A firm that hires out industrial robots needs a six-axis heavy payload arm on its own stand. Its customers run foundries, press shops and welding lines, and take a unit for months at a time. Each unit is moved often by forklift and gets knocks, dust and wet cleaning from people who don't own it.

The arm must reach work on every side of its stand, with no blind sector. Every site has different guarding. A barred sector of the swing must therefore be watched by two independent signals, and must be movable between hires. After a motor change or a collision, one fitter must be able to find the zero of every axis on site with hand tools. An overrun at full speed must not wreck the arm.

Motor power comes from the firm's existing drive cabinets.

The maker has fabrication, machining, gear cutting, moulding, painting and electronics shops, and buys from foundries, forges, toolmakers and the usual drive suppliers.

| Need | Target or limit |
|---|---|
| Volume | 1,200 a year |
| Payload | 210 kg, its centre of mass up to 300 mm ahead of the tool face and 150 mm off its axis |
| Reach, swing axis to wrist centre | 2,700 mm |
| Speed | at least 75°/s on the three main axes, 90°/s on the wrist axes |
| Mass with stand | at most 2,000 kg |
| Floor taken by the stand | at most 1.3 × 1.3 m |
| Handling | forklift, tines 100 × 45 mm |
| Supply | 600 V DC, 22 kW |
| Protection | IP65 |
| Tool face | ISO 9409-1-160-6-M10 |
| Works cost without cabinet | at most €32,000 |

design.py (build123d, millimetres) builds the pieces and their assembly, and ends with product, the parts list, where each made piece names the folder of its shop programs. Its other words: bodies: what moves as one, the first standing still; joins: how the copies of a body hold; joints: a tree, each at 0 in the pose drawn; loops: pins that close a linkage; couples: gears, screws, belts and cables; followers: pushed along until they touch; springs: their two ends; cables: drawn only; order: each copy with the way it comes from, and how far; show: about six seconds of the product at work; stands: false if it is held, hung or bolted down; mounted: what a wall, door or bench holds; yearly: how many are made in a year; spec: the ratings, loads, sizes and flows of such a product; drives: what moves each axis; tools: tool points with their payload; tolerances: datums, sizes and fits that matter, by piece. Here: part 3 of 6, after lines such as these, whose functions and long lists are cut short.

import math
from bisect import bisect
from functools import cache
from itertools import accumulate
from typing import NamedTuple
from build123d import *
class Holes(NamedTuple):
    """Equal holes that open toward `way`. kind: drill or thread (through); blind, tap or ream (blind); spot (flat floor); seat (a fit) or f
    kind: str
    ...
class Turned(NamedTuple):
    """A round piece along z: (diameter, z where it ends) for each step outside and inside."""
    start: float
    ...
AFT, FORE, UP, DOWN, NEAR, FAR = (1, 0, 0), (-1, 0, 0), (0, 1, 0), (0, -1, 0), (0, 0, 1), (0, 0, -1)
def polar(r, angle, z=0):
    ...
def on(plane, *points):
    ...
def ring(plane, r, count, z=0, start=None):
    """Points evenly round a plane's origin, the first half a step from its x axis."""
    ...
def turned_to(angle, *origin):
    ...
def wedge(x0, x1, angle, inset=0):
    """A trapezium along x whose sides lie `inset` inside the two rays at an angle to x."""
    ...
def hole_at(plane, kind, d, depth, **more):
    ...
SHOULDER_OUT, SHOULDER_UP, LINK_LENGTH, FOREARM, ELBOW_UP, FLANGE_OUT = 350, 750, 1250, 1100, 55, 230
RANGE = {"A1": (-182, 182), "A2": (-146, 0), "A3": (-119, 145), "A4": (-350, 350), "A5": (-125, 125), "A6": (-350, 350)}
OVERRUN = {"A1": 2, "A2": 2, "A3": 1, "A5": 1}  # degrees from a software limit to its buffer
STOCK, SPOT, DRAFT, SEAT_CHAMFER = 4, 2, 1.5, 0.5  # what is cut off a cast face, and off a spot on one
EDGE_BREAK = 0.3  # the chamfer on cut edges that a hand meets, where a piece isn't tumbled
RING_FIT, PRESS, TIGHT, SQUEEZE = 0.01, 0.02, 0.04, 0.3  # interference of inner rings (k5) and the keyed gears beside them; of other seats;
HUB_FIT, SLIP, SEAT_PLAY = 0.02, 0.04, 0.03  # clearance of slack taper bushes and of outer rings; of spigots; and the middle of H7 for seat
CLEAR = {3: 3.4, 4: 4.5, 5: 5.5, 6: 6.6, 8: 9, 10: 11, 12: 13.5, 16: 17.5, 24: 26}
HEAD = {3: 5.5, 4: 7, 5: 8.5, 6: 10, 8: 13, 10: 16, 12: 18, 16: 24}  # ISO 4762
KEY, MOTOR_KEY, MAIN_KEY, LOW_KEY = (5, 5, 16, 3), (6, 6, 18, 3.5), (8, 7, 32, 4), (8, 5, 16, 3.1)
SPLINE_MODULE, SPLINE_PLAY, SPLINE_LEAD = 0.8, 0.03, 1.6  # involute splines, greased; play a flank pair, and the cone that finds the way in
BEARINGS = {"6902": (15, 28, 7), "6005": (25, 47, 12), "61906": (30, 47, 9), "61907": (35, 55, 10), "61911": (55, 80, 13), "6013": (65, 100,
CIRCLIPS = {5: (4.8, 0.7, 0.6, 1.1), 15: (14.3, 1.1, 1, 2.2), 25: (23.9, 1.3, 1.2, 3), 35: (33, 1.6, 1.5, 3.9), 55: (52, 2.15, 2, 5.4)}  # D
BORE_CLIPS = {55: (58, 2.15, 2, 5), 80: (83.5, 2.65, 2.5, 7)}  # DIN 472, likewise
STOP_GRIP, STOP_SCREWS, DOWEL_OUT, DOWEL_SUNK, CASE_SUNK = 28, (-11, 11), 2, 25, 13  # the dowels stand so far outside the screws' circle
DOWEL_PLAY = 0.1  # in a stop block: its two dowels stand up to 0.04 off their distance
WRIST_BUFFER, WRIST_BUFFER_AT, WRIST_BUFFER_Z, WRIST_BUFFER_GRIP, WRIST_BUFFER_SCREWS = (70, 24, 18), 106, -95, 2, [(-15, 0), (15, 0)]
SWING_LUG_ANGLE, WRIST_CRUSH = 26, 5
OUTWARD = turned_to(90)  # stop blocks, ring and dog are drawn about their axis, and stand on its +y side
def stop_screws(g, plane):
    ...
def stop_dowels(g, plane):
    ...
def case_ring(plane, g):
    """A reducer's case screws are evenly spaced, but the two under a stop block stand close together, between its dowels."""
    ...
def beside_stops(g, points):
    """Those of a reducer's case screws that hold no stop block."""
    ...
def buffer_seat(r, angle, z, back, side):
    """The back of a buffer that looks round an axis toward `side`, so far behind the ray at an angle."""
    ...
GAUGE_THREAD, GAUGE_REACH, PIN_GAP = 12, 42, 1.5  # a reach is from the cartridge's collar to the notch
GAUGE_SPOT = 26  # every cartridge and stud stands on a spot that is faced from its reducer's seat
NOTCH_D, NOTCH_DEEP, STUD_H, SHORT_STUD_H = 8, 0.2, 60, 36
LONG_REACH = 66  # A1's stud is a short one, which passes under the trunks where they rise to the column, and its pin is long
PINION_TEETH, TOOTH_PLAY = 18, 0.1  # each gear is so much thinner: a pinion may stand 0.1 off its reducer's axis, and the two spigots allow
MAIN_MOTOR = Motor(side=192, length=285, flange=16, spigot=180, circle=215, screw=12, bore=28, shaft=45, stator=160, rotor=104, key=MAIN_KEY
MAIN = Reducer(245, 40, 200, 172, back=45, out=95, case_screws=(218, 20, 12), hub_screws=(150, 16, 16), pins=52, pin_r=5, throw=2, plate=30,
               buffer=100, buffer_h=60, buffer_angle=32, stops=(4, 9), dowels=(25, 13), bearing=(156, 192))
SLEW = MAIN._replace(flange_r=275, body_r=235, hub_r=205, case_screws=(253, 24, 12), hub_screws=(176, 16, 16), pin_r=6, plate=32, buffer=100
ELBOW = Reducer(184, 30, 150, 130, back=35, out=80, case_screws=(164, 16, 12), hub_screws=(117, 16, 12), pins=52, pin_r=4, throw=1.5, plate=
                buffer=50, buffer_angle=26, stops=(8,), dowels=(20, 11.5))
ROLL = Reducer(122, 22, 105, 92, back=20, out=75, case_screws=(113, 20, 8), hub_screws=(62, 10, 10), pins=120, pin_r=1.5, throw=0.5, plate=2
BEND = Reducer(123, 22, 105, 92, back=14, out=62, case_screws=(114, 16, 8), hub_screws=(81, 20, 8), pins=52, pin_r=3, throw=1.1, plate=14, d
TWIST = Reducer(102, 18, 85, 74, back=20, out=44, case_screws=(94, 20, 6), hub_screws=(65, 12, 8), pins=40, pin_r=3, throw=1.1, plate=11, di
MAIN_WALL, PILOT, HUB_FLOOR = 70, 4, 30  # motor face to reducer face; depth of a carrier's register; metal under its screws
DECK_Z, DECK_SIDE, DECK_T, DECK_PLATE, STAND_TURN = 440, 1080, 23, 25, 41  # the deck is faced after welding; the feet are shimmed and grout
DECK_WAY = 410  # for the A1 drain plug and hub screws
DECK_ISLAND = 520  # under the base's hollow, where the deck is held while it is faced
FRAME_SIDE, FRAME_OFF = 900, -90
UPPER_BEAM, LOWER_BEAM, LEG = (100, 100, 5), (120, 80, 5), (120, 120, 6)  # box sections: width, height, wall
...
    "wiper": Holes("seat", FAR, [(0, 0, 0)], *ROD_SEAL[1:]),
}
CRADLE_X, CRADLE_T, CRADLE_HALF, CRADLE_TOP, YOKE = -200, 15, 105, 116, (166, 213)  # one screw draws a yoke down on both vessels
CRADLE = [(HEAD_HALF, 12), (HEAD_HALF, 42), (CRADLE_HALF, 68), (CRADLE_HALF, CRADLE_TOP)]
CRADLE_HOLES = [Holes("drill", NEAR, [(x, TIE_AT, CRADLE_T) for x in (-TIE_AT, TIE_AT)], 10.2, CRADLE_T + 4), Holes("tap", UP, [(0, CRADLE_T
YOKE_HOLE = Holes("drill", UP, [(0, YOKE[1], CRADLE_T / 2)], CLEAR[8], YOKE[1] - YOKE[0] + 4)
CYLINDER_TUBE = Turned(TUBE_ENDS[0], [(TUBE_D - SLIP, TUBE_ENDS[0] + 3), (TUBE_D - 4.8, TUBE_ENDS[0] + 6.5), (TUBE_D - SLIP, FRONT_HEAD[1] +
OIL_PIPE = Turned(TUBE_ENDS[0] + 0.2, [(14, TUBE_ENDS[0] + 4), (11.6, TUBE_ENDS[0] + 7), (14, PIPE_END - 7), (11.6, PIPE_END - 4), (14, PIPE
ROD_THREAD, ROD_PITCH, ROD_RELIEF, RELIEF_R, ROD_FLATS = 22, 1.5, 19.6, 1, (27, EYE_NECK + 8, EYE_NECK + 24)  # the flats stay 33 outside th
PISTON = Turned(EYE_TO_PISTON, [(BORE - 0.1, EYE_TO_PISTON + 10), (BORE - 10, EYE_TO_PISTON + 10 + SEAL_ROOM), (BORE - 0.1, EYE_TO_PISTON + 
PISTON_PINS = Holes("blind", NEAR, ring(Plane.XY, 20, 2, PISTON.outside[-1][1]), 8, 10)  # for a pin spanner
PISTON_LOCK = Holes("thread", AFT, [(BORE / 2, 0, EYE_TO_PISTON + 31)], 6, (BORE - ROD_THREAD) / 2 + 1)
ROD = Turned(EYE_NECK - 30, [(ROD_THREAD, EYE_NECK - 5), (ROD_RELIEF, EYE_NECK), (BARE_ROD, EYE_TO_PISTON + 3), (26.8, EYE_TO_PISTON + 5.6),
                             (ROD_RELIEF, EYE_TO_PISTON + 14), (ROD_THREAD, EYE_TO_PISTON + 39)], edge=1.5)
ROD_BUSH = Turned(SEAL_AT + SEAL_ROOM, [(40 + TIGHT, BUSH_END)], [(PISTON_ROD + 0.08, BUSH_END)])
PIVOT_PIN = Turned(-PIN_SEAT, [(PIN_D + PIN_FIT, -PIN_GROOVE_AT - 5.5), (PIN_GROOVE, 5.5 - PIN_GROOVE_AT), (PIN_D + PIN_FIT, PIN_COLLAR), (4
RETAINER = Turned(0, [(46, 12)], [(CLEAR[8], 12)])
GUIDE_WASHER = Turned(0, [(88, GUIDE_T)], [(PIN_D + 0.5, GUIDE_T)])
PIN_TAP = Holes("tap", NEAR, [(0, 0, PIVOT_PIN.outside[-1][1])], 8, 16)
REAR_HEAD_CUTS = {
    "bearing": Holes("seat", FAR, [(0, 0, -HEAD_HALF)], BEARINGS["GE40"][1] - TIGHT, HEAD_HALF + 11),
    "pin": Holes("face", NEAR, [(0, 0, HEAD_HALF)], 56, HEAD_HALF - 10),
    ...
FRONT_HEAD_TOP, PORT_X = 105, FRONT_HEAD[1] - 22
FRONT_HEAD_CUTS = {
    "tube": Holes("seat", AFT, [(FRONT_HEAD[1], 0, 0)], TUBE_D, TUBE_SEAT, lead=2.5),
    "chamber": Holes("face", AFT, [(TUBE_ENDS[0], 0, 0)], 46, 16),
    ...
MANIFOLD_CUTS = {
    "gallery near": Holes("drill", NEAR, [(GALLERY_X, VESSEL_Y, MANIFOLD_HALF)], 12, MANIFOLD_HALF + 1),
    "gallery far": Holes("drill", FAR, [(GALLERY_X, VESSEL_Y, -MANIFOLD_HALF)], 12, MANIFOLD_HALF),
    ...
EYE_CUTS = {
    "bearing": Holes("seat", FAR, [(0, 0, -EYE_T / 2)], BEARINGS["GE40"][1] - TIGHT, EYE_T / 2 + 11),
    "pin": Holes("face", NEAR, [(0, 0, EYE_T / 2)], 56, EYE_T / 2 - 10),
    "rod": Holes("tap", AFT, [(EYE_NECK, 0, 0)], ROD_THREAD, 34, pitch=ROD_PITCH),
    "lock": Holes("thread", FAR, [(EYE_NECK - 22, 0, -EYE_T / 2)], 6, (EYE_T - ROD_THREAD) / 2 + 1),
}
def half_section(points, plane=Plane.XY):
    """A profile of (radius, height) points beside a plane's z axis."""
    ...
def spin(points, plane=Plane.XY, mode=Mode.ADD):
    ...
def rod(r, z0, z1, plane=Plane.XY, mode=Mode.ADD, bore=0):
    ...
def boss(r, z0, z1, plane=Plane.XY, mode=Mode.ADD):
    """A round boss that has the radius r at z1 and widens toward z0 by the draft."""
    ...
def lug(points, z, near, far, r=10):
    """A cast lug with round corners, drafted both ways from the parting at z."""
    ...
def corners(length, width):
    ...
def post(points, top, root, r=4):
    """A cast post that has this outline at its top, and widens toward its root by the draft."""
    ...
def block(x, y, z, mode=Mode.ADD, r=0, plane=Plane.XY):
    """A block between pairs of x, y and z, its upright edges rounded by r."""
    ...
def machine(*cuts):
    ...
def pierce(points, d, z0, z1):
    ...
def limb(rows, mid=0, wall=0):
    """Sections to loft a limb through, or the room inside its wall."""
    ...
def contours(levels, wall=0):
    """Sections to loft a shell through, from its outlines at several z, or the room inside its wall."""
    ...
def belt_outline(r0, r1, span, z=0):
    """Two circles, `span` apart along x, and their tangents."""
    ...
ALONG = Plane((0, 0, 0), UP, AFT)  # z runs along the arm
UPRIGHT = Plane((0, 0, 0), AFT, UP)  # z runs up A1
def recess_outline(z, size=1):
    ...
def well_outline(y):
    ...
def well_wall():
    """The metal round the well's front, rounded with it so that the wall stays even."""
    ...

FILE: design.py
@cache
def column_outside():
    with BuildPart() as column:
        loft(contours(COLUMN_SHELL))
        loft(contours(COLUMN_FLANK))
        block((-700, 700), (0, PLATE_Y + 8), (-500, 500), Mode.SUBTRACT)
        low = A1_FACE.origin.Y - STOCK
        spin([(0, low), (A1_RING_R, low), (A1_RING_R, PLATE_Y - 6), (A1_RING_R + 6, PLATE_Y), (PLATE_R, PLATE_Y), (PLATE_R, PLATE_TOP), (LAND_R, PLATE_TOP), (LAND_R - 110, PLATE_TOP + 6), (0, PLATE_TOP + 6)], UPRIGHT)
        boss(BARREL_R - 2, A2_FACE.origin.Z, STOCK, A2_FACE)
        boss(TAIL_R - 8, 0, PIN_FACE - STOCK, Plane((*TAIL, 0)))
        for x in FORK_SCREWS:
            boss(FORK_BOSS_R, 280, FORK_FACE, Plane((FORK_X + x, FORK_SCREW_Y, 0)))
            boss(FORK_BOSS_R, -100, -FORK_FACE, Plane((FORK_X + x, FORK_SCREW_Y, 0)))
        for outline, stock in ((NOSE_LUG, 0), (GAUGE_LUG, SPOT)):
            lug(outline, 0, A2_GAUGE.origin.Z + stock, 0)
    return column.part


@cache
def column_rooms():
    """The shell's inside with the motors' recess and well, the reducers' seats and the cable ways."""
    with BuildPart() as flank:
        loft(contours(COLUMN_FLANK, COLUMN_WALL))
        extrude(flank.faces().sort_by(Axis.Z)[-1], 2 * COLUMN_WALL)
    wall = well_wall()
    with BuildPart() as rooms:
        loft(contours(COLUMN_SHELL, COLUMN_WALL))
        block((-700, 700), (0, 1100), (-1, COLUMN_WALL), Mode.SUBTRACT)
        add(flank.part)
        block((-700, 700), (0, PLATE_TOP), (-500, 500), Mode.SUBTRACT)
        rod(BARREL_R + 20, -MAIN_WALL, STOCK, A2_MOTOR, Mode.SUBTRACT)  # the wall between the A2 motor and its reducer
        spin([(0, -30), (A1_RING_R + 6, -30), (SLEW.body_r, -3), (MOTOR_SEAT_D / 2, -3), (MOTOR_SEAT_D / 2 - 4, STOCK), (0, STOCK)], A1_MOTOR, Mode.SUBTRACT)
        add(wall, mode=Mode.SUBTRACT)
        rod(TAIL_R - 4, TAIL_TOP, -200, Plane((*TAIL, 0)), Mode.SUBTRACT)
        extrude(recess_outline(A2_MOTOR.origin.Z + 40), 280, dir=NEAR)
        extrude(well_outline(WELL_FROM), 460, dir=UP)
        for g, face, motor in ((SLEW, A1_FACE, A1_MOTOR), (MAIN, A2_FACE, A2_MOTOR)):
            rod(g.body_r - STOCK, -g.back - 3, STOCK + 2, face)
            rod(MAIN_MOTOR.spigot / 2 - STOCK, -30, 10, motor)
        rod(COLUMN_CUTS["tail"].cored / 2, PIN_FACE - STOCK - 2, -110, Plane((*TAIL, 0)))
        for side in SIDES:
            rod(RISER_D / 2, PLATE_Y - 2, PLATE_TOP + 10, Plane((RISER[0], 0, side * RISER[1]), AFT, UP))
        rod(RISER_D / 2, min(COLUMN_FLANK) - 2, -150, Plane((*FLANK_WAY, 0)))
    return rooms.part


def make_column():
    with BuildPart() as column:
        add(column_outside())
        add(column_rooms(), mode=Mode.SUBTRACT)
        for motor in (A1_MOTOR, A2_MOTOR):
            rod(MOTOR_SEAT_D / 2, 0, 8, motor, Mode.SUBTRACT)
        with BuildSketch(Plane(A1_GAUGE.offset(A1_FLAT_R).origin)):
            SlotCenterToCenter(GAUGE_SPOT, 2 * A1_FLAT_R)
        extrude(amount=GAUGE_SPOT / 2, both=True, mode=Mode.SUBTRACT)
        machine(*COLUMN_CUTS.values())
    return column.part


LINK_ENDS = [(Plane.XY, LINK_FOOT_R, LINK_FOOT, PIN_FACE, FOOT_OPENING), (Plane((LINK_LENGTH, 0, 0)), LINK_HEAD_R, LINK_HEAD, HEAD_FACE, HEAD_OPENING)]


@cache
def link_outside():
    with BuildPart() as link:
        loft(limb(LINK_ROWS, LINK_MID))
        for g, (plane, r, seat, face, opening) in zip((MAIN, ELBOW), LINK_ENDS):
            top, rim, ledge = seat + PILOT, opening + COVER_LAP + 3, seat + g.out - g.flange_h - g.stop_h - 5  # the stop blocks pass over the ledge
            spin([(0, top + STOCK), (g.body_r - 4, top + STOCK), (g.body_r - 3, ledge), (r - 5, ledge), (r, LINK_MID), (r - 2, face + 22), (r - 8, face + 8), (rim + 3, face + 3), (rim, face - STOCK), (0, face - STOCK)], plane)
        spin([(0, PIN_FACE - STOCK), (EAR_R - 1.5, PIN_FACE - STOCK), (EAR_R, LINK_MID), (EAR_R - 3, LINK_MID + 35), (12, LINK_MID + 80), (0, LINK_MID + 80)], Plane((*EAR, 0)))
        post(FOOT_LUG, FOOT_LUG_TOP, LINK_FOOT - 26)
        post(LUG_WEB, LINK_FOOT + PILOT - 2, LINK_FOOT - 24)
        post(HEAD_LUG, HEAD_LUG_TOP, LINK_MID)
        post(on(A3_GAUGE, (0, 18, -27), (0, 18, SPOT), (0, -18, SPOT), (0, -18, -27)), A3_GAUGE.origin.Z + 17, LINK_HEAD - 9)
        boss(14, LINK_FOOT - 28 - A2_STUD.origin.Z, 2, A2_STUD)
        for x, z in LINK_PADS:
            boss(LINK_PAD_R, z + 25, z - STOCK, Plane((x, 0, 0)))
        for outline in (LINK_LUG, TOOLING_LUG):
            lug(outline, LINK_MID, 22, 22, 14)
    return link.part


@cache
def link_rooms():
    with BuildPart() as rooms:
        loft(limb(LINK_ROWS, LINK_MID, LINK_WALL))
        block(*LUG_BED, Mode.SUBTRACT, 20)
        for plane, r, seat, face, opening in LINK_ENDS:
            floor = seat - HUB_FLOOR - 2
            rod(r - 6, floor + 8, seat + 10, plane, Mode.SUBTRACT)
            rod(opening + COVER_LAP + 6, face - 10, face + 22, plane, Mode.SUBTRACT)
            rod(opening + 10, face - 10, seat + 10, plane, Mode.SUBTRACT)
            spin([(0, floor), (r - 15, floor), (r - 15, face + 32), (r - 25, face + 22), (opening, face + 22), (opening, face - STOCK - 2), (0, face - STOCK - 2)], plane)
        rod(EAR_R - 6, PIN_FACE, PIN_FACE + PIN_SEAT + 10, Plane((*EAR, 0)), Mode.SUBTRACT)
        rod(LINK_CUTS["ear"].cored / 2, PIN_FACE - STOCK - 2, PIN_FACE + PIN_SEAT - STOCK, Plane((*EAR, 0)))
        rod(CORE_HOLE_D / 2 - 3, -50, 15, Plane(CORE_HOLE))
    return rooms.part


def make_link_arm():
    with BuildPart() as link:
        add(link_outside())
        add(link_rooms(), mode=Mode.SUBTRACT)
        block(*A3_GAUGE_FLAT, Mode.SUBTRACT, plane=A3_GAUGE)
        machine(*LINK_CUTS.values(), LUG_HOLES)
    return link.part


def arm_tube(wall=0):
    curve = Edge.make_spline([Vector(x, r - wall) for r, x in ARM_TUBE])
    front, rear = curve.position_at(0), curve.position_at(1)
    revolve(Face(Wire([curve, *Wire.make_polygon([rear, (rear.X, 0), (front.X, 0), front], close=False).edges()])), Axis.X)


@cache
def arm_outside():
    with BuildPart() as arm:
        loft(limb(ARM_FAN))
        with BuildSketch(Plane.XZ):  # the rear face's stock rises to the parting
            Polygon((ARM_REAR + 2, -110), (ARM_REAR + 30, -110), (ARM_REAR + 30, 110), (ARM_REAR + 2, 110), (ARM_REAR + 5, 0), align=None)
        extrude(amount=300, both=True, mode=Mode.SUBTRACT)
        arm_tube()
        spin(ELBOW_BOSS, A3_FACE)
        with BuildSketch(A3_MOTOR.offset(-75)):
            RectangleRounded(MAIN_MOTOR.side + 22, MAIN_MOTOR.side + 22, 30)
        extrude(amount=75 + STOCK, taper=4)
        boss(HATCH_R + COVER_LAP + 3, 80, HATCH_Z + STOCK, Plane((*HATCH, 0)))
        for p in LINE_POSTS:
            boss(12, 30, POST_Z + STOCK, Plane((*p, 0)))
        boss(18, -40, STOCK, ARM_FILLER)
        post(on(PILLOW_PAD, *corners(*PILLOW[:2])[::-1]), PILLOW_PAD.origin.Z - STOCK, -110)
        post(on(ARM_HARNESS_CLAMP, *corners(*CLAMP_POST)), ARM_HARNESS_CLAMP.origin.Z + STOCK, 0, 10)
        spin([(0, -30), (56, -30), (46, STOCK), (0, STOCK + 4)], ARM_HOSE_CLAMP)
    return arm.part


@cache
def arm_rooms():
    with BuildPart() as rooms:
        loft(limb(ARM_FAN, wall=ARM_WALL))
        arm_tube(ARM_WALL)
        block((NOSE_WALL[1], ARM_REAR - REAR_WALL), (-300, 300), (-200, 200), Mode.INTERSECT)
        spin(ELBOW_ROOM, A3_FACE)
        rod(ELBOW_R - 2, -ELBOW.back - 18, 10, A3_FACE, Mode.SUBTRACT)
        block(BULKHEAD, (-58, 58), (-130, 130), Mode.SUBTRACT)
        rod(HATCH_R + COVER_LAP, HATCH_Z - 24, HATCH_Z, Plane((*HATCH, 0)), Mode.SUBTRACT)
        rod(14, -26, 0, Plane((*LINE_POSTS[1], POST_Z)), Mode.SUBTRACT)
        for wall, bore in ((BULKHEAD, "bulkhead"), (NOSE_WALL, "A4 seal")):
            rod(ARM_CUTS[bore].cored / 2, wall[0] - 1, wall[1] + 1, ALONG)
        rod(ROLL.body_r - 5 - STOCK, ARM_NOSE - 16, NOSE_WALL[0], ALONG)
        rod(MAIN_MOTOR.spigot / 2 - STOCK, -80, STOCK + 2, A3_MOTOR)
        rod(HATCH_R, 80, HATCH_Z + STOCK + 2, Plane((*HATCH, 0)))
        for motor in REAR_MOTORS.values():
            rod(60, -REAR_WALL - 2, 8, motor)
    return rooms.part


def make_arm():
    with BuildPart() as arm:
        add(arm_outside())
        add(arm_rooms(), mode=Mode.SUBTRACT)
        block((ARM_REAR, ARM_REAR + 10), (-300, 300), (-110, 110), Mode.SUBTRACT)
        machine(*ARM_CUTS.values())
        rod(BORE_CLIPS[80][0] / 2, TUBE_CLIP, TUBE_CLIP + BORE_CLIPS[80][1], ALONG, Mode.SUBTRACT)
    return arm.part


@cache
def wrist_outside():
    with BuildPart() as wrist:
        loft(limb(WRIST_ROWS))
        boss(CHEEK_R - 1, 0, CHEEK_OUT + STOCK)
        loft([belt_outline(CHEEK_R + 1, CASE_END_R + 5, CROSS_A5), belt_outline(CHEEK_R - 3, CASE_END_R + 2, CROSS_A5, CASE_FLOOR - 12), belt_outline(CASE_R, CASE_END_R, CROSS_A5, CASE_RIM - STOCK)], ruled=True)
        spin([(0, 318), (94, 318), (ROOT_R, 328), (ROOT_R, WRIST_ROOT + 3 + STOCK), (0, WRIST_ROOT + 3 + STOCK)], ALONG)
        with BuildSketch(WRIST_GAUGE.offset(-16)):
            SlotOverall(HOLDER[0] + 6, HOLDER[1] + 8)
        extrude(amount=16 + STOCK, taper=5)
    return wrist.part


def fork_gap(reach):
    """The fork's throat is a wedge that clears the swing housing's nose until a buffer is crushed."""
    (x0, y0), (x, y) = (THROAT + 29, 27), (THROAT + 41, 36)
    back = x + (reach - y) / math.tan(math.radians(180 - RANGE["A5"][1] - OVERRUN["A5"] - WRIST_CRUSH))
    return Face(Wire.make_polygon([(-reach, -reach), (back, -reach), (x, -y), (x0, -y0), (THROAT, 0), (x0, y0), (x, y), (back, reach), (-reach, reach)]))

@cache
def wrist_rooms():
    with BuildPart() as rooms:
        spin([(0, ROD_WALL), (20.5, ROD_WALL), (20.5, 164), (78, 223), (78, 312), (70, 322), (35, 322), (35, WRIST_ROOT + 16), (0, WRIST_ROOT + 16)], ALONG)
        block((150, 330), (-46, 46), (-100, -46), Mode.SUBTRACT)
        extrude(Pos(0, 0, FAR_CHEEK) * fork_gap(125), CHEEK_RAW - FAR_CHEEK)
        boss(CHEEK_PAD_R, CHEEK_RAW, CHEEK_IN - STOCK, mode=Mode.SUBTRACT)
        spin([(HAUNCH_R[0], CHEEK_RAW), (HAUNCH_R[1], HAUNCH_Z), (WRIST_ROOT, HAUNCH_Z), (WRIST_ROOT, CHEEK_RAW)], mode=Mode.SUBTRACT)
        spin([(0, FAR_CHEEK), (60, FAR_CHEEK), (54, FAR_BOSS), (0, FAR_BOSS)], mode=Mode.SUBTRACT)
        seats = wedge(68, 135, FORK_STOP_ANGLE, WRIST_BUFFER[2])  # the A5 buffers stand against this block
        with BuildSketch(Plane.XY.offset(FAR_CHEEK)):
            Polygon(*seats[:2], (186, -44), (186, 44), *seats[2:], align=None)
        extrude(amount=WRIST_BUFFER[1] + 1, mode=Mode.SUBTRACT)
        for x, y, z in WRIST_POCKETS:
            block(x, y, z, r=7)
        loft([belt_outline(r, CASE_END_R - CASE_WALL, CROSS_A5, z) for r, z in CASE_ROOM], ruled=True)
        rod(IDLER_RELIEF_R, -CASE_FLOOR - IDLER_RELIEF, -CASE_FLOOR + 2, Plane(SLEEVES["pivot"].location * Pos(IDLERS[CROSS_A6][:2])), bore=IDLER_PAD_R)
        for sleeve in SLEEVES.values():
            rod(28, 30, -CASE_FLOOR + 2, sleeve)
        for x, y in SLEEVE_SCREWS[::3]:  # room for the drill's chuck
            rod(17, CASE_RIM - STOCK - 2, CASE_FLOOR, Plane((CROSS_A5 + x, y, 0)))
        rod(BEND.recess_r - STOCK, 100, CHEEK_OUT + STOCK + 2)
    return rooms.part


def make_wrist_body():
    with BuildPart() as wrist:
        add(wrist_outside())
        add(wrist_rooms(), mode=Mode.SUBTRACT)
        rod(CHEEK_SEAT_D / 2, CHEEK_IN - 8, CHEEK_IN, mode=Mode.SUBTRACT)
        machine(*WRIST_CUTS.values(), *WRIST_TAPS, *GEAR_ROOM_PLUGS)
    return wrist.part


@cache
def swing_outside():
    with BuildPart() as swing:
        spin(SWING_HUB)
        spin(SWING_NOSE, SWING_SLEEVE)
        post(SWING_LUG, SWING_PAD.origin.Z - 2, -50)
        post(on(SWING_PAD, (-76, 16), (-42, 16), (-42, -16), (-76, -16)), SWING_PAD.origin.Z - 2, -90)
        with BuildSketch(SWING_POCKET[0]):
            SlotOverall(*SWING_POCKET[1])
        extrude(amount=50, taper=-2 * DRAFT, mode=Mode.SUBTRACT)
    return swing.part


@cache
def swing_rooms():
    with BuildPart() as rooms:
        spin(SWING_ROOM)
        rod(52, 60, 130, SWING_SLEEVE, Mode.SUBTRACT)
        rod(60, 94, 130, SWING_SLEEVE, Mode.SUBTRACT)
        rod(101, 55, 110)
        rod(28, 50, 150, SWING_SLEEVE)
        rod(TWIST.body_r - STOCK, -TWIST.back - 1, 14, A6_FACE)
    return rooms.part


def make_swing_housing():
    with BuildPart() as swing:
        add(swing_outside())
        add(swing_rooms(), mode=Mode.SUBTRACT)
        machine(*SWING_CUTS.values())
    return swing.part


# ================================================================ turned pieces and gears
def chamfered(points, edge):
    """A counter-clockwise profile with its outer corners broken."""
    out = []
    for before, at, after in zip([points[-1], *points], points, [*points[1:], points[0]]):
        p, back, ahead = Vector(at), Vector(before) - Vector(at), Vector(after) - Vector(at)
        sharp = at[0] > 0 and ahead.cross(back).Z > 0 and min(back.length, ahead.length) > 1.1 * edge
        out += [tuple(p + way.normalized() * edge)[:2] for way in (back, ahead)] if sharp else [at]
    return out


def profile(piece):
    """The half section of a turned piece."""
    def steps(rows):
        return [(d / 2, z) for (d, end), start in zip(rows, [piece.start, *(end for _, end in rows)]) for z in (start, end)]

    outside, inside = steps(piece.outside), steps(piece.inside)
    if not inside or inside[-1][1] < outside[-1][1]:
        inside += [(0, inside[-1][1] if inside else piece.start), (0, outside[-1][1])]
    points = chamfered(outside + inside[::-1], piece.edge)
    if piece.spline:  # a cone down to the teeth's roots leads it in
        (r, z), way = (inside[0], 1) if piece.spline[1] == piece.start else (outside[-1], -1)
        longer = {(round(r + way * piece.edge, 3), z): (r + way * SPLINE_LEAD, z), (r, round(z + way * piece.edge, 3)): (r, z + way * SPLINE_LEAD)}
        points = [longer.get((round(p[0], 3), round(p[1], 3)), p) for p in points]
    return points


def radius_at(piece, z):
    return round(next(d for d, end in piece.outside if z < end)) / 2


def key_seat(floor, z, width, length):
    with BuildSketch(Plane((floor, 0, z), NEAR, AFT)) as seat:
        SlotOverall(length, width)
    extrude(seat.sketch, 12, mode=Mode.SUBTRACT)


def gear_outline(module, teeth, backlash=TOOTH_PLAY):
    """Involute teeth of 20 degrees, the first centred on x."""
    pitch, pressure = module * teeth / 2, math.radians(20)
    base, root, tip = pitch * math.cos(pressure), pitch - 1.25 * module, pitch + module
    radii = [max(base, root) + (tip - max(base, root)) * f for f in (0, 0.45, 1)]
    rolls = [math.acos(min(base / r, 1)) for r in radii]
    halves = [math.degrees((math.pi * module / 2 - backlash) / 2 / pitch + math.tan(pressure) - pressure - math.tan(a) + a) for a in rolls]
    edges = []
    for middle in (360 * k / teeth for k in range(teeth)):
        flanks = [[polar(r, middle + side * a) for r, a in zip(radii, halves)] for side in (-1, 1)]
        feet = [polar(root, middle + a) for a in (-halves[0], halves[0], 360 / teeth - halves[0])]
        edges += [*(Edge.make_three_point_arc(*f) for f in flanks), Edge.make_line(flanks[0][2], flanks[1][2]), Edge.make_line(*feet[1:])]
        edges += [Edge.make_line(foot, f[0]) for foot, f in zip(feet, flanks) if root < base]
    return Face(Wire(edges))


def cut_teeth(module, teeth, z0, z1, backlash=TOOTH_PLAY):
    gaps = Face(Wire.make_circle(module * teeth), [gear_outline(module, teeth, backlash).outer_wire()])
    extrude(Pos(0, 0, z0) * gaps, z1 - z0, dir=NEAR, mode=Mode.SUBTRACT)


def spline_hole(teeth):
    """The corners of the broach that cuts a spline's socket."""
    pitch, pressure, flank = SPLINE_MODULE * teeth / 2, math.radians(20), []
    for r in (pitch + SPLINE_MODULE * height for height in (-1.1, -0.4, 0.3, 1.2)):
        roll = math.acos(min(pitch * math.cos(pressure) / r, 1))
        flank.append((r, math.degrees((math.pi * SPLINE_MODULE / 2 + SPLINE_PLAY) / 2 / pitch + math.tan(pressure) - pressure - math.tan(roll) + roll)))
    return [polar(r, 360 * k / teeth + side * a)[:2] for k in range(teeth) for side in (-1, 1) for r, a in flank[::-side]]


def turned(piece, *cuts, slotted=False):
    with BuildPart() as part:
        spin(profile(piece))
        if piece.teeth:
            cut_teeth(piece.teeth[0], PINION_TEETH, *piece.teeth[1:])
        if piece.spline and piece.spline[1] == piece.start:
            with BuildSketch(Plane.XY.offset(piece.start)):
                Polygon(*spline_hole(piece.spline[0]), align=None)
            extrude(amount=piece.spline[2] - piece.start + 1, mode=Mode.SUBTRACT)
        elif piece.spline:
            cut_teeth(SPLINE_MODULE, *piece.spline, SPLINE_PLAY)
        for z, (width, _, length, depth) in piece.keys:
            key_seat(radius_at(piece, z) - depth, z, width, length)
        if slotted:
            key_seat(piece.inside[0][0] / 2 - 1, piece.start, KEY[0], 2 * DRIVE_SLOT)
        machine(*cuts)
    return part.part


def make_main_pinion():
    return turned(MAIN_PINION)


def make_elbow_pinion():
    return turned(ELBOW_PINION)


def make_a5_pinion():
    return turned(A5_PINION, slotted=True)


def make_a6_pinion():
    return turned(A6_PINION)


def make_a5_cross_shaft():
    return turned(A5_CROSS_SHAFT)


def make_a6_cross_shaft():
    return turned(A6_CROSS_SHAFT)


def make_a5_pivot_shaft():
    return turned(A5_PIVOT_SHAFT)


def make_a5_input_tube():
    return turned(A5_INPUT_TUBE, A5_INPUT_RELIEF)


def make_a6_input_rod():
    return turned(A6_INPUT_ROD)


def make_a4_drive_tube():
    return turned(A4_DRIVE_TUBE)


def make_a5_drive_tube():
    return turned(A5_DRIVE_TUBE)


def make_a6_drive_rod():
    return turned(A6_DRIVE_ROD)


def make_a4_stub_shaft():
    return turned(A4_STUB)


def make_a5_stub_shaft():
    return turned(A5_STUB)


def make_tube_spacer():
    return turned(TUBE_SPACER)


def make_bearing_plate():
    return turned(BEARING_PLATE)


def make_round_cover():
    return turned(ROUND_COVER, *ROUND_COVER_CUTS.values())


def make_line_post():
    return turned(LINE_POST, POST_TAP)


def make_cylinder_tube():
    return turned(CYLINDER_TUBE)


def make_oil_pipe():
    return turned(OIL_PIPE)


def make_piston():
    return turned(PISTON, PISTON_PINS, PISTON_LOCK)


def make_piston_rod():
    with BuildPart() as piston_rod:
        spin(profile(ROD))
        fillet([edge for edge in piston_rod.edges().filter_by(GeomType.CIRCLE) if math.isclose(edge.radius, ROD_RELIEF / 2)], RELIEF_R)
        flats(*ROD_FLATS)
    return piston_rod.part


def make_rod_bush():
    return turned(ROD_BUSH)


def make_guide_washer():
    return turned(GUIDE_WASHER)


def make_idler_post():
    return turned(IDLER_POST, IDLER_POST_HOLE)


def make_pivot_pin():
    return turned(PIVOT_PIN, PIN_TAP)


def flats(across, z0, z1):
    for x in ((across / 2, across), (-across, -across / 2)):
        block(x, (-across, across), (z0, z1), Mode.SUBTRACT)


def make_gauge_cartridge():
    with BuildPart() as cartridge:
        spin(profile(CARTRIDGE))
        flats(*CARTRIDGE_FLATS)
        machine(*CARTRIDGE_BORES)
    return cartridge.part


def gauge_pin_profile(r, reach, groove=()):
    """A point, a stem of radius r, and a head."""
    tip, (_, head) = PIN_GAP - reach, SPRING_ROOM
    return [(0, tip), (1.4, tip), (r, tip + r - 1.4), *groove, (r, head), (4.8, head), (4.8, CARTRIDGE_TOP), (0, CARTRIDGE_TOP)]


def gauge_pin(reach):
    """A circlip in its groove holds it against its spring."""
    r, clip, (groove, width, *_) = GAUGE_PIN_D / 2, CARTRIDGE.start, CIRCLIPS[5]
    with BuildPart() as pin:
        spin(gauge_pin_profile(r, reach, [(r, clip - width), (groove / 2, clip - width), (groove / 2, clip), (r, clip)]))
    return pin.part


def make_gauge_pin():
    return gauge_pin(GAUGE_REACH)


def make_long_gauge_pin():
    return gauge_pin(LONG_REACH)


def stud_size(height):
    return Turned(-9, [(6, -2), (4.5, 0), (12, height)])


def stud_notch(height):
    return Holes("blind", NEAR, [(0, 0, height)], NOTCH_D, NOTCH_DEEP)


def notch_stud(height):
    with BuildPart() as stud:
        spin(profile(stud_size(height)))
        flats(STUD_FLATS[0], height - STUD_FLATS[1], height)
        machine(stud_notch(height))
    return stud.part


def make_bearing_sleeve():
    with BuildPart() as sleeve:
        spin(profile(SLEEVE))
        flats(SLEEVE_FLATS, SLEEVE_AT, SLEEVE_AT + 10)
        machine(SLEEVE_HOLES)
    return sleeve.part


def make_tool_flange():
    with BuildPart() as flange:
        spin(chamfered(FLANGE_PROFILE, FLANGE_EDGE))
        machine(FLANGE_FILLER, FLANGE_NOTCH, *FLANGE_CUTS.values())
    return flange.part


def on_back_cone(height):
    """Radius and z of the place so far over the pitch line, at the teeth's large end."""
    return MITRE_R + height / math.sqrt(2), MITRE_R - height / math.sqrt(2)


def mitre_blank():
    tip, heel = on_back_cone(MITRE_MODULE), on_back_cone(-2.2 * MITRE_MODULE)
    toe = (tip[0] * MITRE_TOE, tip[1] * MITRE_TOE)
    return [(sum(toe) - MITRE_FRONT, MITRE_FRONT), toe, tip, heel, (MITRE_HUB / 2, heel[1]), (MITRE_HUB / 2, MITRE_BACK - SHIM - 1), (MITRE_HUB / 2 - 1, MITRE_BACK - SHIM)]


def mitre_flank():
    """One flank of the gap on x, at the large end, from root to tip: the involute of the back cone's spur gear."""
    pressure, points = math.radians(20), []
    for height in (MITRE_MODULE * f for f in (-1.25, -0.6, 0, 0.5, 1.1)):
        roll = math.acos(min(MITRE_CONE * math.cos(pressure) / (MITRE_CONE + height), 1))
        half = (math.pi * MITRE_MODULE / 2 + BACKLASH) / 2 / MITRE_CONE - math.tan(pressure) + pressure + math.tan(roll) - roll
        r, z = on_back_cone(height)
        points.append(Vector(r, r * math.tan(half * math.sqrt(2)), z))
    return points


def mitre_gear(bore):
    # Its ground zerol teeth are drawn without their lengthwise curve
    flank = mitre_flank()
    gap = [*flank, *(Vector(p.X, -p.Y, p.Z) for p in flank[::-1])]
    cutter = Solid.make_loft([Wire.make_polygon([p * size for p in gap]) for size in (MITRE_TOE - 0.01, 1.05)], ruled=True)
    with BuildPart() as gear:
        spin([(bore / 2, MITRE_FRONT), *mitre_blank(), (bore / 2, MITRE_BACK - SHIM)])
        add([Rot(0, 0, 360 * (k + 0.25) / MITRE_TEETH) * cutter for k in range(MITRE_TEETH)], mode=Mode.SUBTRACT)
        keyway(bore, key_for(bore), 0, MITRE_BACK)
    return gear.part


def key_for(d):
    return KEY if d <= 17 else MOTOR_KEY if d <= 22 else LOW_KEY


def keyway(bore, key, z0, z1):
    block((0, bore / 2 + key[1] - key[3] + 0.3), *centred(key[0]), (z0, z1), Mode.SUBTRACT)


def make_mitre_gear():
    return mitre_gear(MITRE_BORES[0])


def make_rod_mitre_gear():
    return mitre_gear(MITRE_BORES[1])


# ================================================================ milled pieces
def make_belt_cover():
    with BuildPart() as cover:
        extrude(belt_outline(CASE_R, CASE_END_R, CROSS_A5), BELT_COVER_T, dir=FAR)
        chamfer(cover.edges().filter_by(Plane.XY), EDGE_BREAK)
        machine(*BELT_COVER_CUTS.values())
    return cover.part


def holder_outline():
    with BuildSketch() as outline:
        SlotOverall(*HOLDER[:2])
    return outline.sketch.face()


def make_gauge_holder():
    with BuildPart() as holder:
        extrude(holder_outline(), HOLDER[2])
        machine(*HOLDER_CUTS.values())
    return holder.part


def bracket_outline():
    with BuildSketch() as outline:
        with Locations(((BRACKET[1] - BRACKET[0]) / 2, 0)):
            SlotOverall(*BRACKET[:2])
    return outline.sketch.face()


def make_gauge_bracket():
    with BuildPart() as bracket:
        extrude(bracket_outline(), BRACKET[2])
        machine(*BRACKET_CUTS.values())
    return bracket.part


def pillow_outline():
    with BuildSketch() as outline:
        RectangleRounded(*PILLOW[:2], 4)
    return outline.sketch.face()


def make_gauge_block():
    with BuildPart() as pillow:
        extrude(pillow_outline(), PILLOW[2])
        machine(*PILLOW_CUTS.values(), PILLOW_THREAD)
    return pillow.part


def stop_outline(g):
    with BuildSketch() as outline:
        Polygon(*on(OUTWARD, *wedge(g.body_r - 20, g.stop_reach + 5, g.buffer_angle, g.buffer / 2)), align=None)
        Circle(g.stop_reach, mode=Mode.INTERSECT)
        Circle(g.body_r + 0.5, mode=Mode.SUBTRACT)
        fillet(outline.vertices(), 2)
    return outline.sketch.face()


def stop_cuts(g):
    """A stop block lies under two of its reducer's screws, on two dowels in the reducer's flange."""
    thread = g.case_screws[2]
    return {
        "heads": Holes("spot", NEAR, stop_screws(g, OUTWARD.offset(g.stop_h)), HEAD[thread] + 1, g.stop_h - STOP_GRIP),
        "screws": Holes("drill", NEAR, stop_screws(g, OUTWARD.offset(STOP_GRIP)), CLEAR[thread], STOP_GRIP),
        "dowels": Holes("seat", FAR, stop_dowels(g, OUTWARD), g.dowels[0] + DOWEL_PLAY, DOWEL_SUNK + 1),
    }


def stop_seats(g):
    return [buffer_seat(g.stop_r, 90 + side * g.buffer_angle, g.buffer_z, g.buffer / 2, side) for side in (-1, 1)]


def stop_side_holes(g):
    return [hole_at(seat, "tap", 6, 14) for seat in stop_seats(g)] + [Holes("blind", UP, [(0, g.stop_reach, g.buffer_z)], NOTCH_D, NOTCH_DEEP)] * (g is ELBOW)


def stop_block(g):
    with BuildPart() as stop:
        extrude(stop_outline(g), g.stop_h)
        machine(*stop_cuts(g).values(), *stop_side_holes(g))
    return stop.part


def ring_outline():
    with BuildSketch() as outline:
        Polygon(*on(OUTWARD, *DOG), align=None)
        offset(amount=10)  # room for the dog's weld
        Circle(RING_R)
        Circle((RING_BORE + RING_PLAY) / 2, mode=Mode.SUBTRACT)
    return outline.sketch.face()


def make_stop_ring():
    with BuildPart() as stop:
        extrude(ring_outline(), RING_T)
    return stop.part


def dog_outline():
    """Its sides slant so that the buffers meet them squarely."""
    with BuildSketch() as outline:
        Polygon(*on(OUTWARD, *DOG), align=None)
        fillet(outline.vertices(), 2)
    return outline.sketch.face()


def make_stop_dog():
    with BuildPart() as dog:
        extrude(dog_outline(), DOG_H)
    return dog.part


def gland_outline():
    with BuildSketch() as outline:
        RectangleRounded(2 * HEAD_HALF, 2 * HEAD_HALF, PLATE_CORNER)
    return outline.sketch.face()


def make_gland_plate():
    with BuildPart() as gland:
        extrude(gland_outline(), GLAND_H)
        machine(*GLAND_CUTS.values())
    return gland.part


def make_rear_head():
    with BuildPart() as head:
        block(REAR_HEAD, (-HEAD_HALF, HEAD_HALF), (-HEAD_HALF, HEAD_HALF))
        machine(*REAR_HEAD_CUTS.values())
    return head.part


def make_front_head():
    with BuildPart() as head:
        block(FRONT_HEAD, (-HEAD_HALF, FRONT_HEAD_TOP), (-HEAD_HALF, HEAD_HALF))
        machine(*FRONT_HEAD_CUTS.values())
    return head.part


def make_manifold():
    with BuildPart() as manifold:
        with BuildSketch():
            Polygon(*MANIFOLD, align=None)
        extrude(amount=MANIFOLD_HALF, both=True)
        bevel = manifold.faces().sort_by(Axis((0, 0, 0), (1, 1, 0)))[-1]
        chamfer(manifold.edges() - bevel.edges().filter_by(Axis.Z), EDGE_BREAK)
        machine(*MANIFOLD_CUTS.values())
    return manifold.part


def eye_outline():
    with BuildSketch() as outline:
        Circle(EYE_R)
        Rectangle(EYE_NECK, 44, align=(Align.MIN, Align.CENTER))
        fillet(outline.vertices().filter_by_position(Axis.X, 1, EYE_R - 1), 20)
    return outline.sketch.face()


def make_rod_eye():
    with BuildPart() as eye:
        extrude(eye_outline(), EYE_T / 2, both=True)
        machine(*EYE_CUTS.values())
    return eye.part


def box_tub(wall=0):
    """The box's outside, or the room inside its wall."""
    with BuildPart() as tub:
        with BuildSketch(Plane.XY.offset(BOX_DEEP + STOCK)):
            RectangleRounded(BOX_W - 2 * wall, BOX_H - 2 * wall, BOX_R - wall)
        extrude(amount=(BOX_FLOOR if wall else -SPOT) - BOX_DEEP - STOCK, taper=DRAFT if wall else 1.2)
        fillet(tub.edges().group_by(Axis.Z)[0], 4)
    return tub.part

def make_junction_box():
    with BuildPart() as box:
        add(box_tub())
        add(box_tub(BOX_WALL), mode=Mode.SUBTRACT)
        split(bisect_by=Plane.XY.offset(BOX_DEEP), keep=Keep.BOTTOM)
        split(bisect_by=Plane.XY, keep=Keep.TOP)
        machine(*BOX_CUTS.values())
    return box.part


# ================================================================ sheet, plate and sections
def centred(*sizes):
    return [(-size / 2, size / 2) for size in sizes]


def plate(width, height, thickness, r):
    block(*centred(width, height), (0, thickness), r=r)


def make_lid_gasket():
    with BuildPart() as gasket:
        plate(BOX_W, BOX_H, GASKET_T, BOX_R)
        block(*centred(BOX_W - 2 * BOX_WALL, BOX_H - 2 * BOX_WALL), (0, GASKET_T), Mode.SUBTRACT, BOX_R - BOX_WALL)
        pierce(LID_SCREWS, CLEAR[5], 0, GASKET_T)
    return gasket.part


def gasket_outline(size, screws, hole=0):
    """A gasket under a socket or the switch, with a round hole or the power socket's window."""
    with BuildSketch() as outline:
        RectangleRounded(*size, FOOT_CORNER)
        Circle(hole / 2, mode=Mode.SUBTRACT) if hole else RectangleRounded(*(b - a for a, b in POWER_WINDOW[:2]), POWER_WINDOW[2], mode=Mode.SUBTRACT)
        with Locations(*screws):
            Circle(CLEAR[5] / 2, mode=Mode.SUBTRACT)
    return outline.sketch.face()


GASKETS = {"Power gasket": (POWER_FOOT, POWER_SCREWS), "Data gasket": (DATA_FOOT, DATA_SCREWS, DATA_HOLE), "Switch gasket": (SWITCH_FOOT, SWITCH_SCREWS, SWITCH_LEAD)}


def gasket(name):
    with BuildPart() as part:
        extrude(gasket_outline(*GASKETS[name]), GASKET_T)
    return part.part


def cradle_outline():
    """It sits on the cylinder's tube, and the upper tie rods pass through it."""
    with BuildSketch() as outline:
        Polygon(*CRADLE, *[(-x, y) for x, y in CRADLE[::-1]], align=None)
        Circle(CYLINDER_TUBE.outside[3][0] / 2, mode=Mode.SUBTRACT)
        with Locations((-VESSEL_Z, VESSEL_Y), (VESSEL_Z, VESSEL_Y)):
            Circle(VESSEL_D / 2, mode=Mode.SUBTRACT)
        with Locations((0, PIPE_Y)):
            Circle(9, mode=Mode.SUBTRACT)
    return outline.sketch.face()


def make_vessel_cradle():
    with BuildPart() as cradle:
        extrude(cradle_outline(), CRADLE_T)
        machine(*CRADLE_HOLES)
    return cradle.part


def yoke_outline():
    with BuildSketch() as outline:
        with Locations((0, sum(YOKE) / 2)):
            RectangleRounded(2 * CRADLE_HALF, YOKE[1] - YOKE[0], 10)
        with Locations((-VESSEL_Z, VESSEL_Y), (VESSEL_Z, VESSEL_Y)):
            Circle(VESSEL_D / 2, mode=Mode.SUBTRACT)
    return outline.sketch.face()


def make_vessel_yoke():
    with BuildPart() as yoke:
        extrude(yoke_outline(), CRADLE_T)
        machine(YOKE_HOLE)
    return yoke.part


def make_box_lid():
    with BuildPart() as lid:
        plate(BOX_W, BOX_H, LID_T, BOX_R)
        chamfer(lid.edges().filter_by(Plane.XY), EDGE_BREAK)
        block(*POWER_WINDOW[:2], (0, LID_T), Mode.SUBTRACT, POWER_WINDOW[2])
        pierce([DATA_SOCKET], DATA_HOLE, 0, LID_T)
        pierce(LID_SCREWS, CLEAR[5], 0, LID_T)
        machine(LID_TAPS, LID_EARTH)
    return lid.part


def make_resolver_board():
    with BuildPart() as board:
        plate(BOARD_W, BOARD_H, BOARD_T, 0)
        pierce(BOARD_HOLES, 3.2, 0, BOARD_T)
    return board.part


def drum_half(*ways):
    with BuildPart() as half:
        start = Plane.XY.rotated((0, 0, -DRUM_ARC / 2))
        revolve(half_section([(DRUM_R, FOOT_H), (DRUM_R + DRUM_T, FOOT_H), (DRUM_R + DRUM_T, DRUM_TOP), (DRUM_R, DRUM_TOP)], start), Axis.Z, DRUM_ARC)
        for angle, z, d in (*((a, DRUM_SCREW_Z, DRUM_HOLE) for a in DRUM_SCREWS), *ways):
            machine(Holes("drill", polar(1, angle), [polar(DRUM_R + DRUM_T, angle, z)], d, 2 * DRUM_T, 1))
    return half.part


def make_front_drum_half():
    return drum_half()


def make_rear_drum_half():
    return drum_half(*DRUM_WAYS)


def cover(opening, tumbled=False):
    with BuildPart() as disc:
        rod(opening + COVER_LAP, 0, COVER_T)
        if not tumbled:
            chamfer(disc.edges().filter_by(GeomType.CIRCLE), EDGE_BREAK)
        pierce(cover_screws(opening), CLEAR[6], 0, COVER_T)
    return disc.part


def make_shoulder_cover():
    return cover(FOOT_OPENING)


def make_elbow_cover():
    return cover(HEAD_OPENING)


def make_arm_hatch():
    return cover(HATCH_R, tumbled=True)


def make_belt_hatch():
    return cover(IDLER_PORT_R, tumbled=True)


def make_retaining_plate():
    return turned(RETAINER)


def make_line_bar():
    with BuildPart() as bar:
        block(*LINE_BAR[:2], (0, BAR_T), r=LINE_BAR[2])
        pierce([(0, 0), (BAR_SPAN, 0)], CLEAR[6], 0, BAR_T)
    return bar.part


def rail_section():
    """Three cam tracks with two grooves between them, about the section's middle."""
    w, h = RAIL_W / 2, RAIL_H / 2
    grooves = [p for z in (-RAIL_H / 6, RAIL_H / 6) for p in ((w, z - RAIL_GROOVE / 2), (w - RAIL_GROOVE_DEEP, z - RAIL_GROOVE / 2), (w - RAIL_GROOVE_DEEP, z + RAIL_GROOVE / 2), (w, z + RAIL_GROOVE / 2))]
    return [(-w, -h), (w, -h), *grooves, (w, h), (-w, h)]


RAIL_R = PLATE_R - RAIL_W / 2
RAIL_TAPS = Holes("tap", NEAR, [polar(RAIL_R, a, RAIL_H / 2) for a in RAIL_SCREWS], 6, 16)
TRIP_TAPS = [Holes("thread", polar(1, a), [polar(PLATE_R, a, z + TRIP_SCREW_Z - PLATE_Y + RAIL_H / 2) for z in TRACKS], 5, RAIL_W + 1) for a in ((TRIP_AT + b - RAIL_SEAM) % 120 - 60 for b in TRIP_SCREWS)]
TRIP_HOLES = [Holes("drill", polar(1, a), [polar(PLATE_R + TRIP_RISE, a, TRIP_SCREW_Z)], CLEAR[6], TRIP_RISE + 1, 1) for a in TRIP_SCREWS]


def make_cam_rail():
    with BuildPart() as rail:
        revolve(half_section([(RAIL_R + r, z) for r, z in rail_section()], Plane.XY.rotated((0, 0, -RAIL_ARC / 2))), Axis.Z, RAIL_ARC)
        machine(RAIL_TAPS, *TRIP_TAPS)
    return rail.part


def trip_ramp(side):
    """The toe and the crest of the ramp at one end of a cam."""
    return polar(PLATE_R + TRIP_TOE, side * TRIP_ARC / 2), polar(PLATE_R + TRIP_RISE, side * (TRIP_ARC / 2 - TRIP_RAMP))


def make_trip_cam():
    (low, high), crest = TRIP_EDGES, PLATE_R + TRIP_RISE
    with BuildPart() as cam:
        revolve(half_section([(PLATE_R, low), (crest, low), (crest, high), (PLATE_R, high)], Plane.XY.rotated((0, 0, -TRIP_ARC / 2))), Axis.Z, TRIP_ARC)
        with BuildSketch(Plane.XY.offset(low)):
            for side in SIDES:
                toe, top = map(Vector, trip_ramp(side))
                Polygon(*[2 * toe - top, 2 * top - toe, Vector(polar(crest + TRIP_RISE, side * TRIP_ARC / 2))][::side], align=None)
        extrude(amount=high - low, mode=Mode.SUBTRACT)
        machine(*TRIP_HOLES)
    return cam.part


def strip_holes(kind, r, d, depth):
    return [Holes(kind, polar(1, STRIP_AT + a), [polar(r, STRIP_AT + a, MAIN.flange_h / 2)], d, depth) for a in STRIP_SCREWS]


STRIP_HOLES, STRIP_TAPS = strip_holes("drill", MAIN.flange_r + STRIP_T, CLEAR[6], STRIP_T + 1), strip_holes("thread", MAIN.flange_r, 6, 17)


def make_cam_strip():
    inner, outer, low, high = MAIN.flange_r, MAIN.flange_r + STRIP_T, (MAIN.flange_h - STRIP_W) / 2, (MAIN.flange_h + STRIP_W) / 2
    with BuildPart() as strip:
        revolve(half_section([(inner, low), (outer, low), (outer, high), (inner, high)], Plane.XY.rotated((0, 0, STRIP_AT - STRIP_ARC / 2))), Axis.Z, STRIP_ARC)
        machine(*STRIP_HOLES)
    return strip.part


def box_section(size, length, mitred=False):
    """A length of box section along x; mitres cut back its +y side."""
    width, height, wall = size
    with BuildPart() as beam:
        with BuildSketch(Plane.YZ):
            RectangleRounded(width, height, 2 * wall)
            RectangleRounded(width - 2 * wall, height - 2 * wall, wall, mode=Mode.SUBTRACT)
        extrude(amount=length / 2, both=True)
        for side in (-1, 1) if mitred else ():
            split(bisect_by=Plane((side * (length - width) / 2, 0, 0), z_dir=(side, 1, 0)), keep=Keep.BOTTOM)
    return beam.part


def make_upper_beam():
    return box_section(UPPER_BEAM, UPPER_SIDE, mitred=True)


def make_lower_beam():
    with BuildPart() as beam:
        add(box_section(LOWER_BEAM, FRAME_SIDE, mitred=True))
        machine(BEAM_EARTH)
    return beam.part


def make_pedestal_leg():
    return box_section(LEG, LEG_LENGTH)


def make_fork_pocket():
    with BuildPart() as pocket:
        add(box_section(FORK_TUBE, FORK_LENGTH))
        chamfer(pocket.edges().filter_by(Plane.YZ), EDGE_BREAK)
    return pocket.part


def make_fork_plate():
    with BuildPart() as fork:
        block(*FORK_PLATE[:2], (0, FORK_PLATE_T), r=FORK_PLATE[2])
        chamfer(fork.edges().filter_by(Plane.XY), EDGE_BREAK)
        pierce([(x, 0) for x in FORK_SCREWS], CLEAR[16], 0, FORK_PLATE_T)
    return fork.part


def make_pedestal_deck():
    with BuildPart() as deck:
        plate(DECK_SIDE, DECK_SIDE, DECK_T, PLATE_CORNER)
        chamfer(deck.edges().filter_by(Plane.XY), EDGE_BREAK)
        plate(DECK_ISLAND, DECK_ISLAND, DECK_PLATE, 0)
        pierce([(0, 0)], DECK_WAY, 0, DECK_PLATE)
        chamfer(deck.edges(Select.LAST).filter_by(GeomType.CIRCLE), EDGE_BREAK)
        machine(DECK_HOLDS, *DECK_CUTS.values())
    return deck.part


def make_leg_cap():
    with BuildPart() as cap:
        plate(CAP_SIDE, CAP_SIDE, PAD_T, PLATE_CORNER)
    return cap.part


def make_foot_plate():
    with BuildPart() as foot:
        plate(FOOT_SIDE, FOOT_SIDE, PAD_T, PLATE_CORNER)
        pierce(FOOT_HOLES, ANCHOR_D, 0, PAD_T)
    return foot.part


# ================================================================ bought units: reducers
def cranks(g):
    return [(side * g.crank_at, 0) for side in (1, -1)] if g.wheel else [(0, 0)]


def posts(g):
    """The posts that join the carrier's two plates through the discs, and their diameter."""
    return ([polar(0.6 * g.hub_r, a) for a in (60, 120, 240, 300)], 0.36 * g.hub_r) if g.wheel else (ring(Plane.XY, *g.hub_screws[:2]), 22)


def main_bearing_size(g):
    """Inner radius, outer radius and width."""
    inner, outer = g.bearing or (g.hub_r - round(0.6 * g.plate), g.hub_r + g.pin_r + 2)
    return inner, outer, g.plate - 2


def eccentric_d(g):
    return g.crank_d + 2 * g.throw + 2


def reducer_seal_holder(g):
    with BuildPart() as holder:
        rod(g.body_r + 1, g.flange_h + 9, g.out - 2, bore=g.body_r - 5)
    return holder.part


def reducer_case(g):
    _, outer, width = main_bearing_size(g)
    first, _, last = g.discs_at
    spigot, nose = g.body_r - 5 * (g is ROLL), g.out - PILOT - 2
    with BuildPart() as case:
        spin(chamfered([(outer, -g.back), (spigot - SLIP / 2, -g.back), (spigot - SLIP / 2, 0), (g.flange_r, 0), (g.flange_r, g.flange_h), (g.body_r, g.flange_h), (g.body_r, nose), (outer, nose),
                        (outer, last + 1), (g.hub_r, last + 1), (g.hub_r, first - 2), (outer, first - 2)], 0.8))
        with BuildSketch(Plane.XY.offset(first)):  # the ring pins, half sunk in their grooves
            with PolarLocations(g.hub_r, g.pins):
                Circle(g.pin_r)
        extrude(amount=last - first - 1)
        pierce(case_ring(Plane.XY, g), CLEAR[g.case_screws[2]], 0, g.flange_h)
        if g is MAIN:
            machine(*STRIP_TAPS)
        if g is BEND:
            add(reducer_seal_holder(g), mode=Mode.SUBTRACT)
            pierce([tuple(A5_STUD.origin)], 6, g.flange_h - 12, g.flange_h)
        if g.stops:  # the screws' heads are sunk, so that the buffers and lugs pass over them
            pierce(beside_stops(g, case_ring(Plane.XY, g)), HEAD[g.case_screws[2]] + 1, g.flange_h - CASE_SUNK, g.flange_h)
            pierce([p for angle in g.stop_angles for p in stop_dowels(g, turned_to(angle))], g.dowels[0], g.flange_h - DOWEL_SUNK, g.flange_h)
    return case.part


def reducer_carrier(g):
    inner, _, width = main_bearing_size(g)
    first, _, last = g.discs_at
    places, post_d = posts(g)
    r, count, thread = g.hub_screws
    with BuildPart() as carrier:
        rod(inner, -g.back, first - 1)
        with BuildSketch(Plane.XY.offset(first - 1)):
            with Locations(*places):
                Circle(post_d / 2)
        extrude(amount=last - first + 1)
        spin([(0, last), (inner, last), (inner, last + 1 + width), (g.hub_r - SLIP / 2, last + 1 + width), (g.hub_r - SLIP / 2, g.out - 1), (g.hub_r - 1, g.out), (0, g.out)])
        pierce(cranks(g), g.crank_d + 0.06, -g.back, g.out - (0 if g.wheel else 16))
        if g.wheel:
            pierce([(0, 0)], 2 * g.recess_r, g.out - g.recess, g.out)
            pierce([(0, 0)], 20 * g.module + 7, -g.back, g.out)
            pierce(ring(Plane.XY, r, count), thread, g.out - 2 * thread, g.out)
        else:
            pierce([(0, 0)], 42, g.out - 16, g.out)
            pierce([(0, 0)], BEARINGS["61906"][1] + HUB_FIT, g.out - BEARINGS["61906"][2], g.out)
            pierce(places, CLEAR[thread], -g.back, g.out)
    return carrier.part


def reducer_bearing(g):
    inner, outer, width = main_bearing_size(g)
    with BuildPart() as bearing:
        rod(outer, 0, width, bore=inner + 0.02)
        for z in (0, width - 1):
            rod(outer - (outer - inner) / 3, z, z + 1, mode=Mode.SUBTRACT, bore=inner + (outer - inner) / 3)
    return bearing.part


def lip_seal(d, outside, width):
    r, h = d / 2, (outside - d) / 2
    with BuildPart() as seal:
        spin([(r + a * h, b * width) for a, b in ((0.2, 0), (1, 0), (1, 1), (0.75, 1), (0.75, 0.3), (0.35, 0.3), (0.35, 0.95), (0.2, 0.95), (-SQUEEZE / h, 0.75), (-SQUEEZE / h, 0.65), (0.2, 0.3))])
    return seal.part


def reducer_seal(g):
    return lip_seal(2 * g.hub_r, 2 * main_bearing_size(g)[1], g.plate / 2)


def reducer_disc(g):
    """One lobe fewer than the case has pins."""
    def rim(angle):
        path = Vector(polar(g.hub_r, angle)) - Vector(polar(g.throw, g.pins * angle))
        return path - (Vector(polar(g.hub_r, angle)) - Vector(polar(g.throw * g.pins, g.pins * angle))).normalized() * (g.pin_r + 0.15)

    places, post_d = posts(g)
    step = 360 / (g.pins - 1)
    arcs = [Edge.make_three_point_arc(*(rim(step * (k + f)) for f in part)) for k in range(g.pins - 1) for part in ((-0.12, 0, 0.12), (0.12, 0.2, 0.28), (0.28, 0.5, 0.72), (0.72, 0.8, 0.88))]
    with BuildPart() as disc:
        extrude(Face(Wire(arcs)), g.disc, dir=NEAR)
        pierce(places, post_d + 2 * g.throw + 1, 0, g.disc)
        pierce(cranks(g), eccentric_d(g) + 6, 0, g.disc)
        if g.wheel:
            pierce([(0, 0)], 20 * g.module + 10, 0, g.disc)
    return disc.part


def reducer_cage(g):
    with BuildPart() as cage:
        rod(eccentric_d(g) / 2 + 3, 0, g.disc, bore=eccentric_d(g) / 2 + 0.03)
    return cage.part
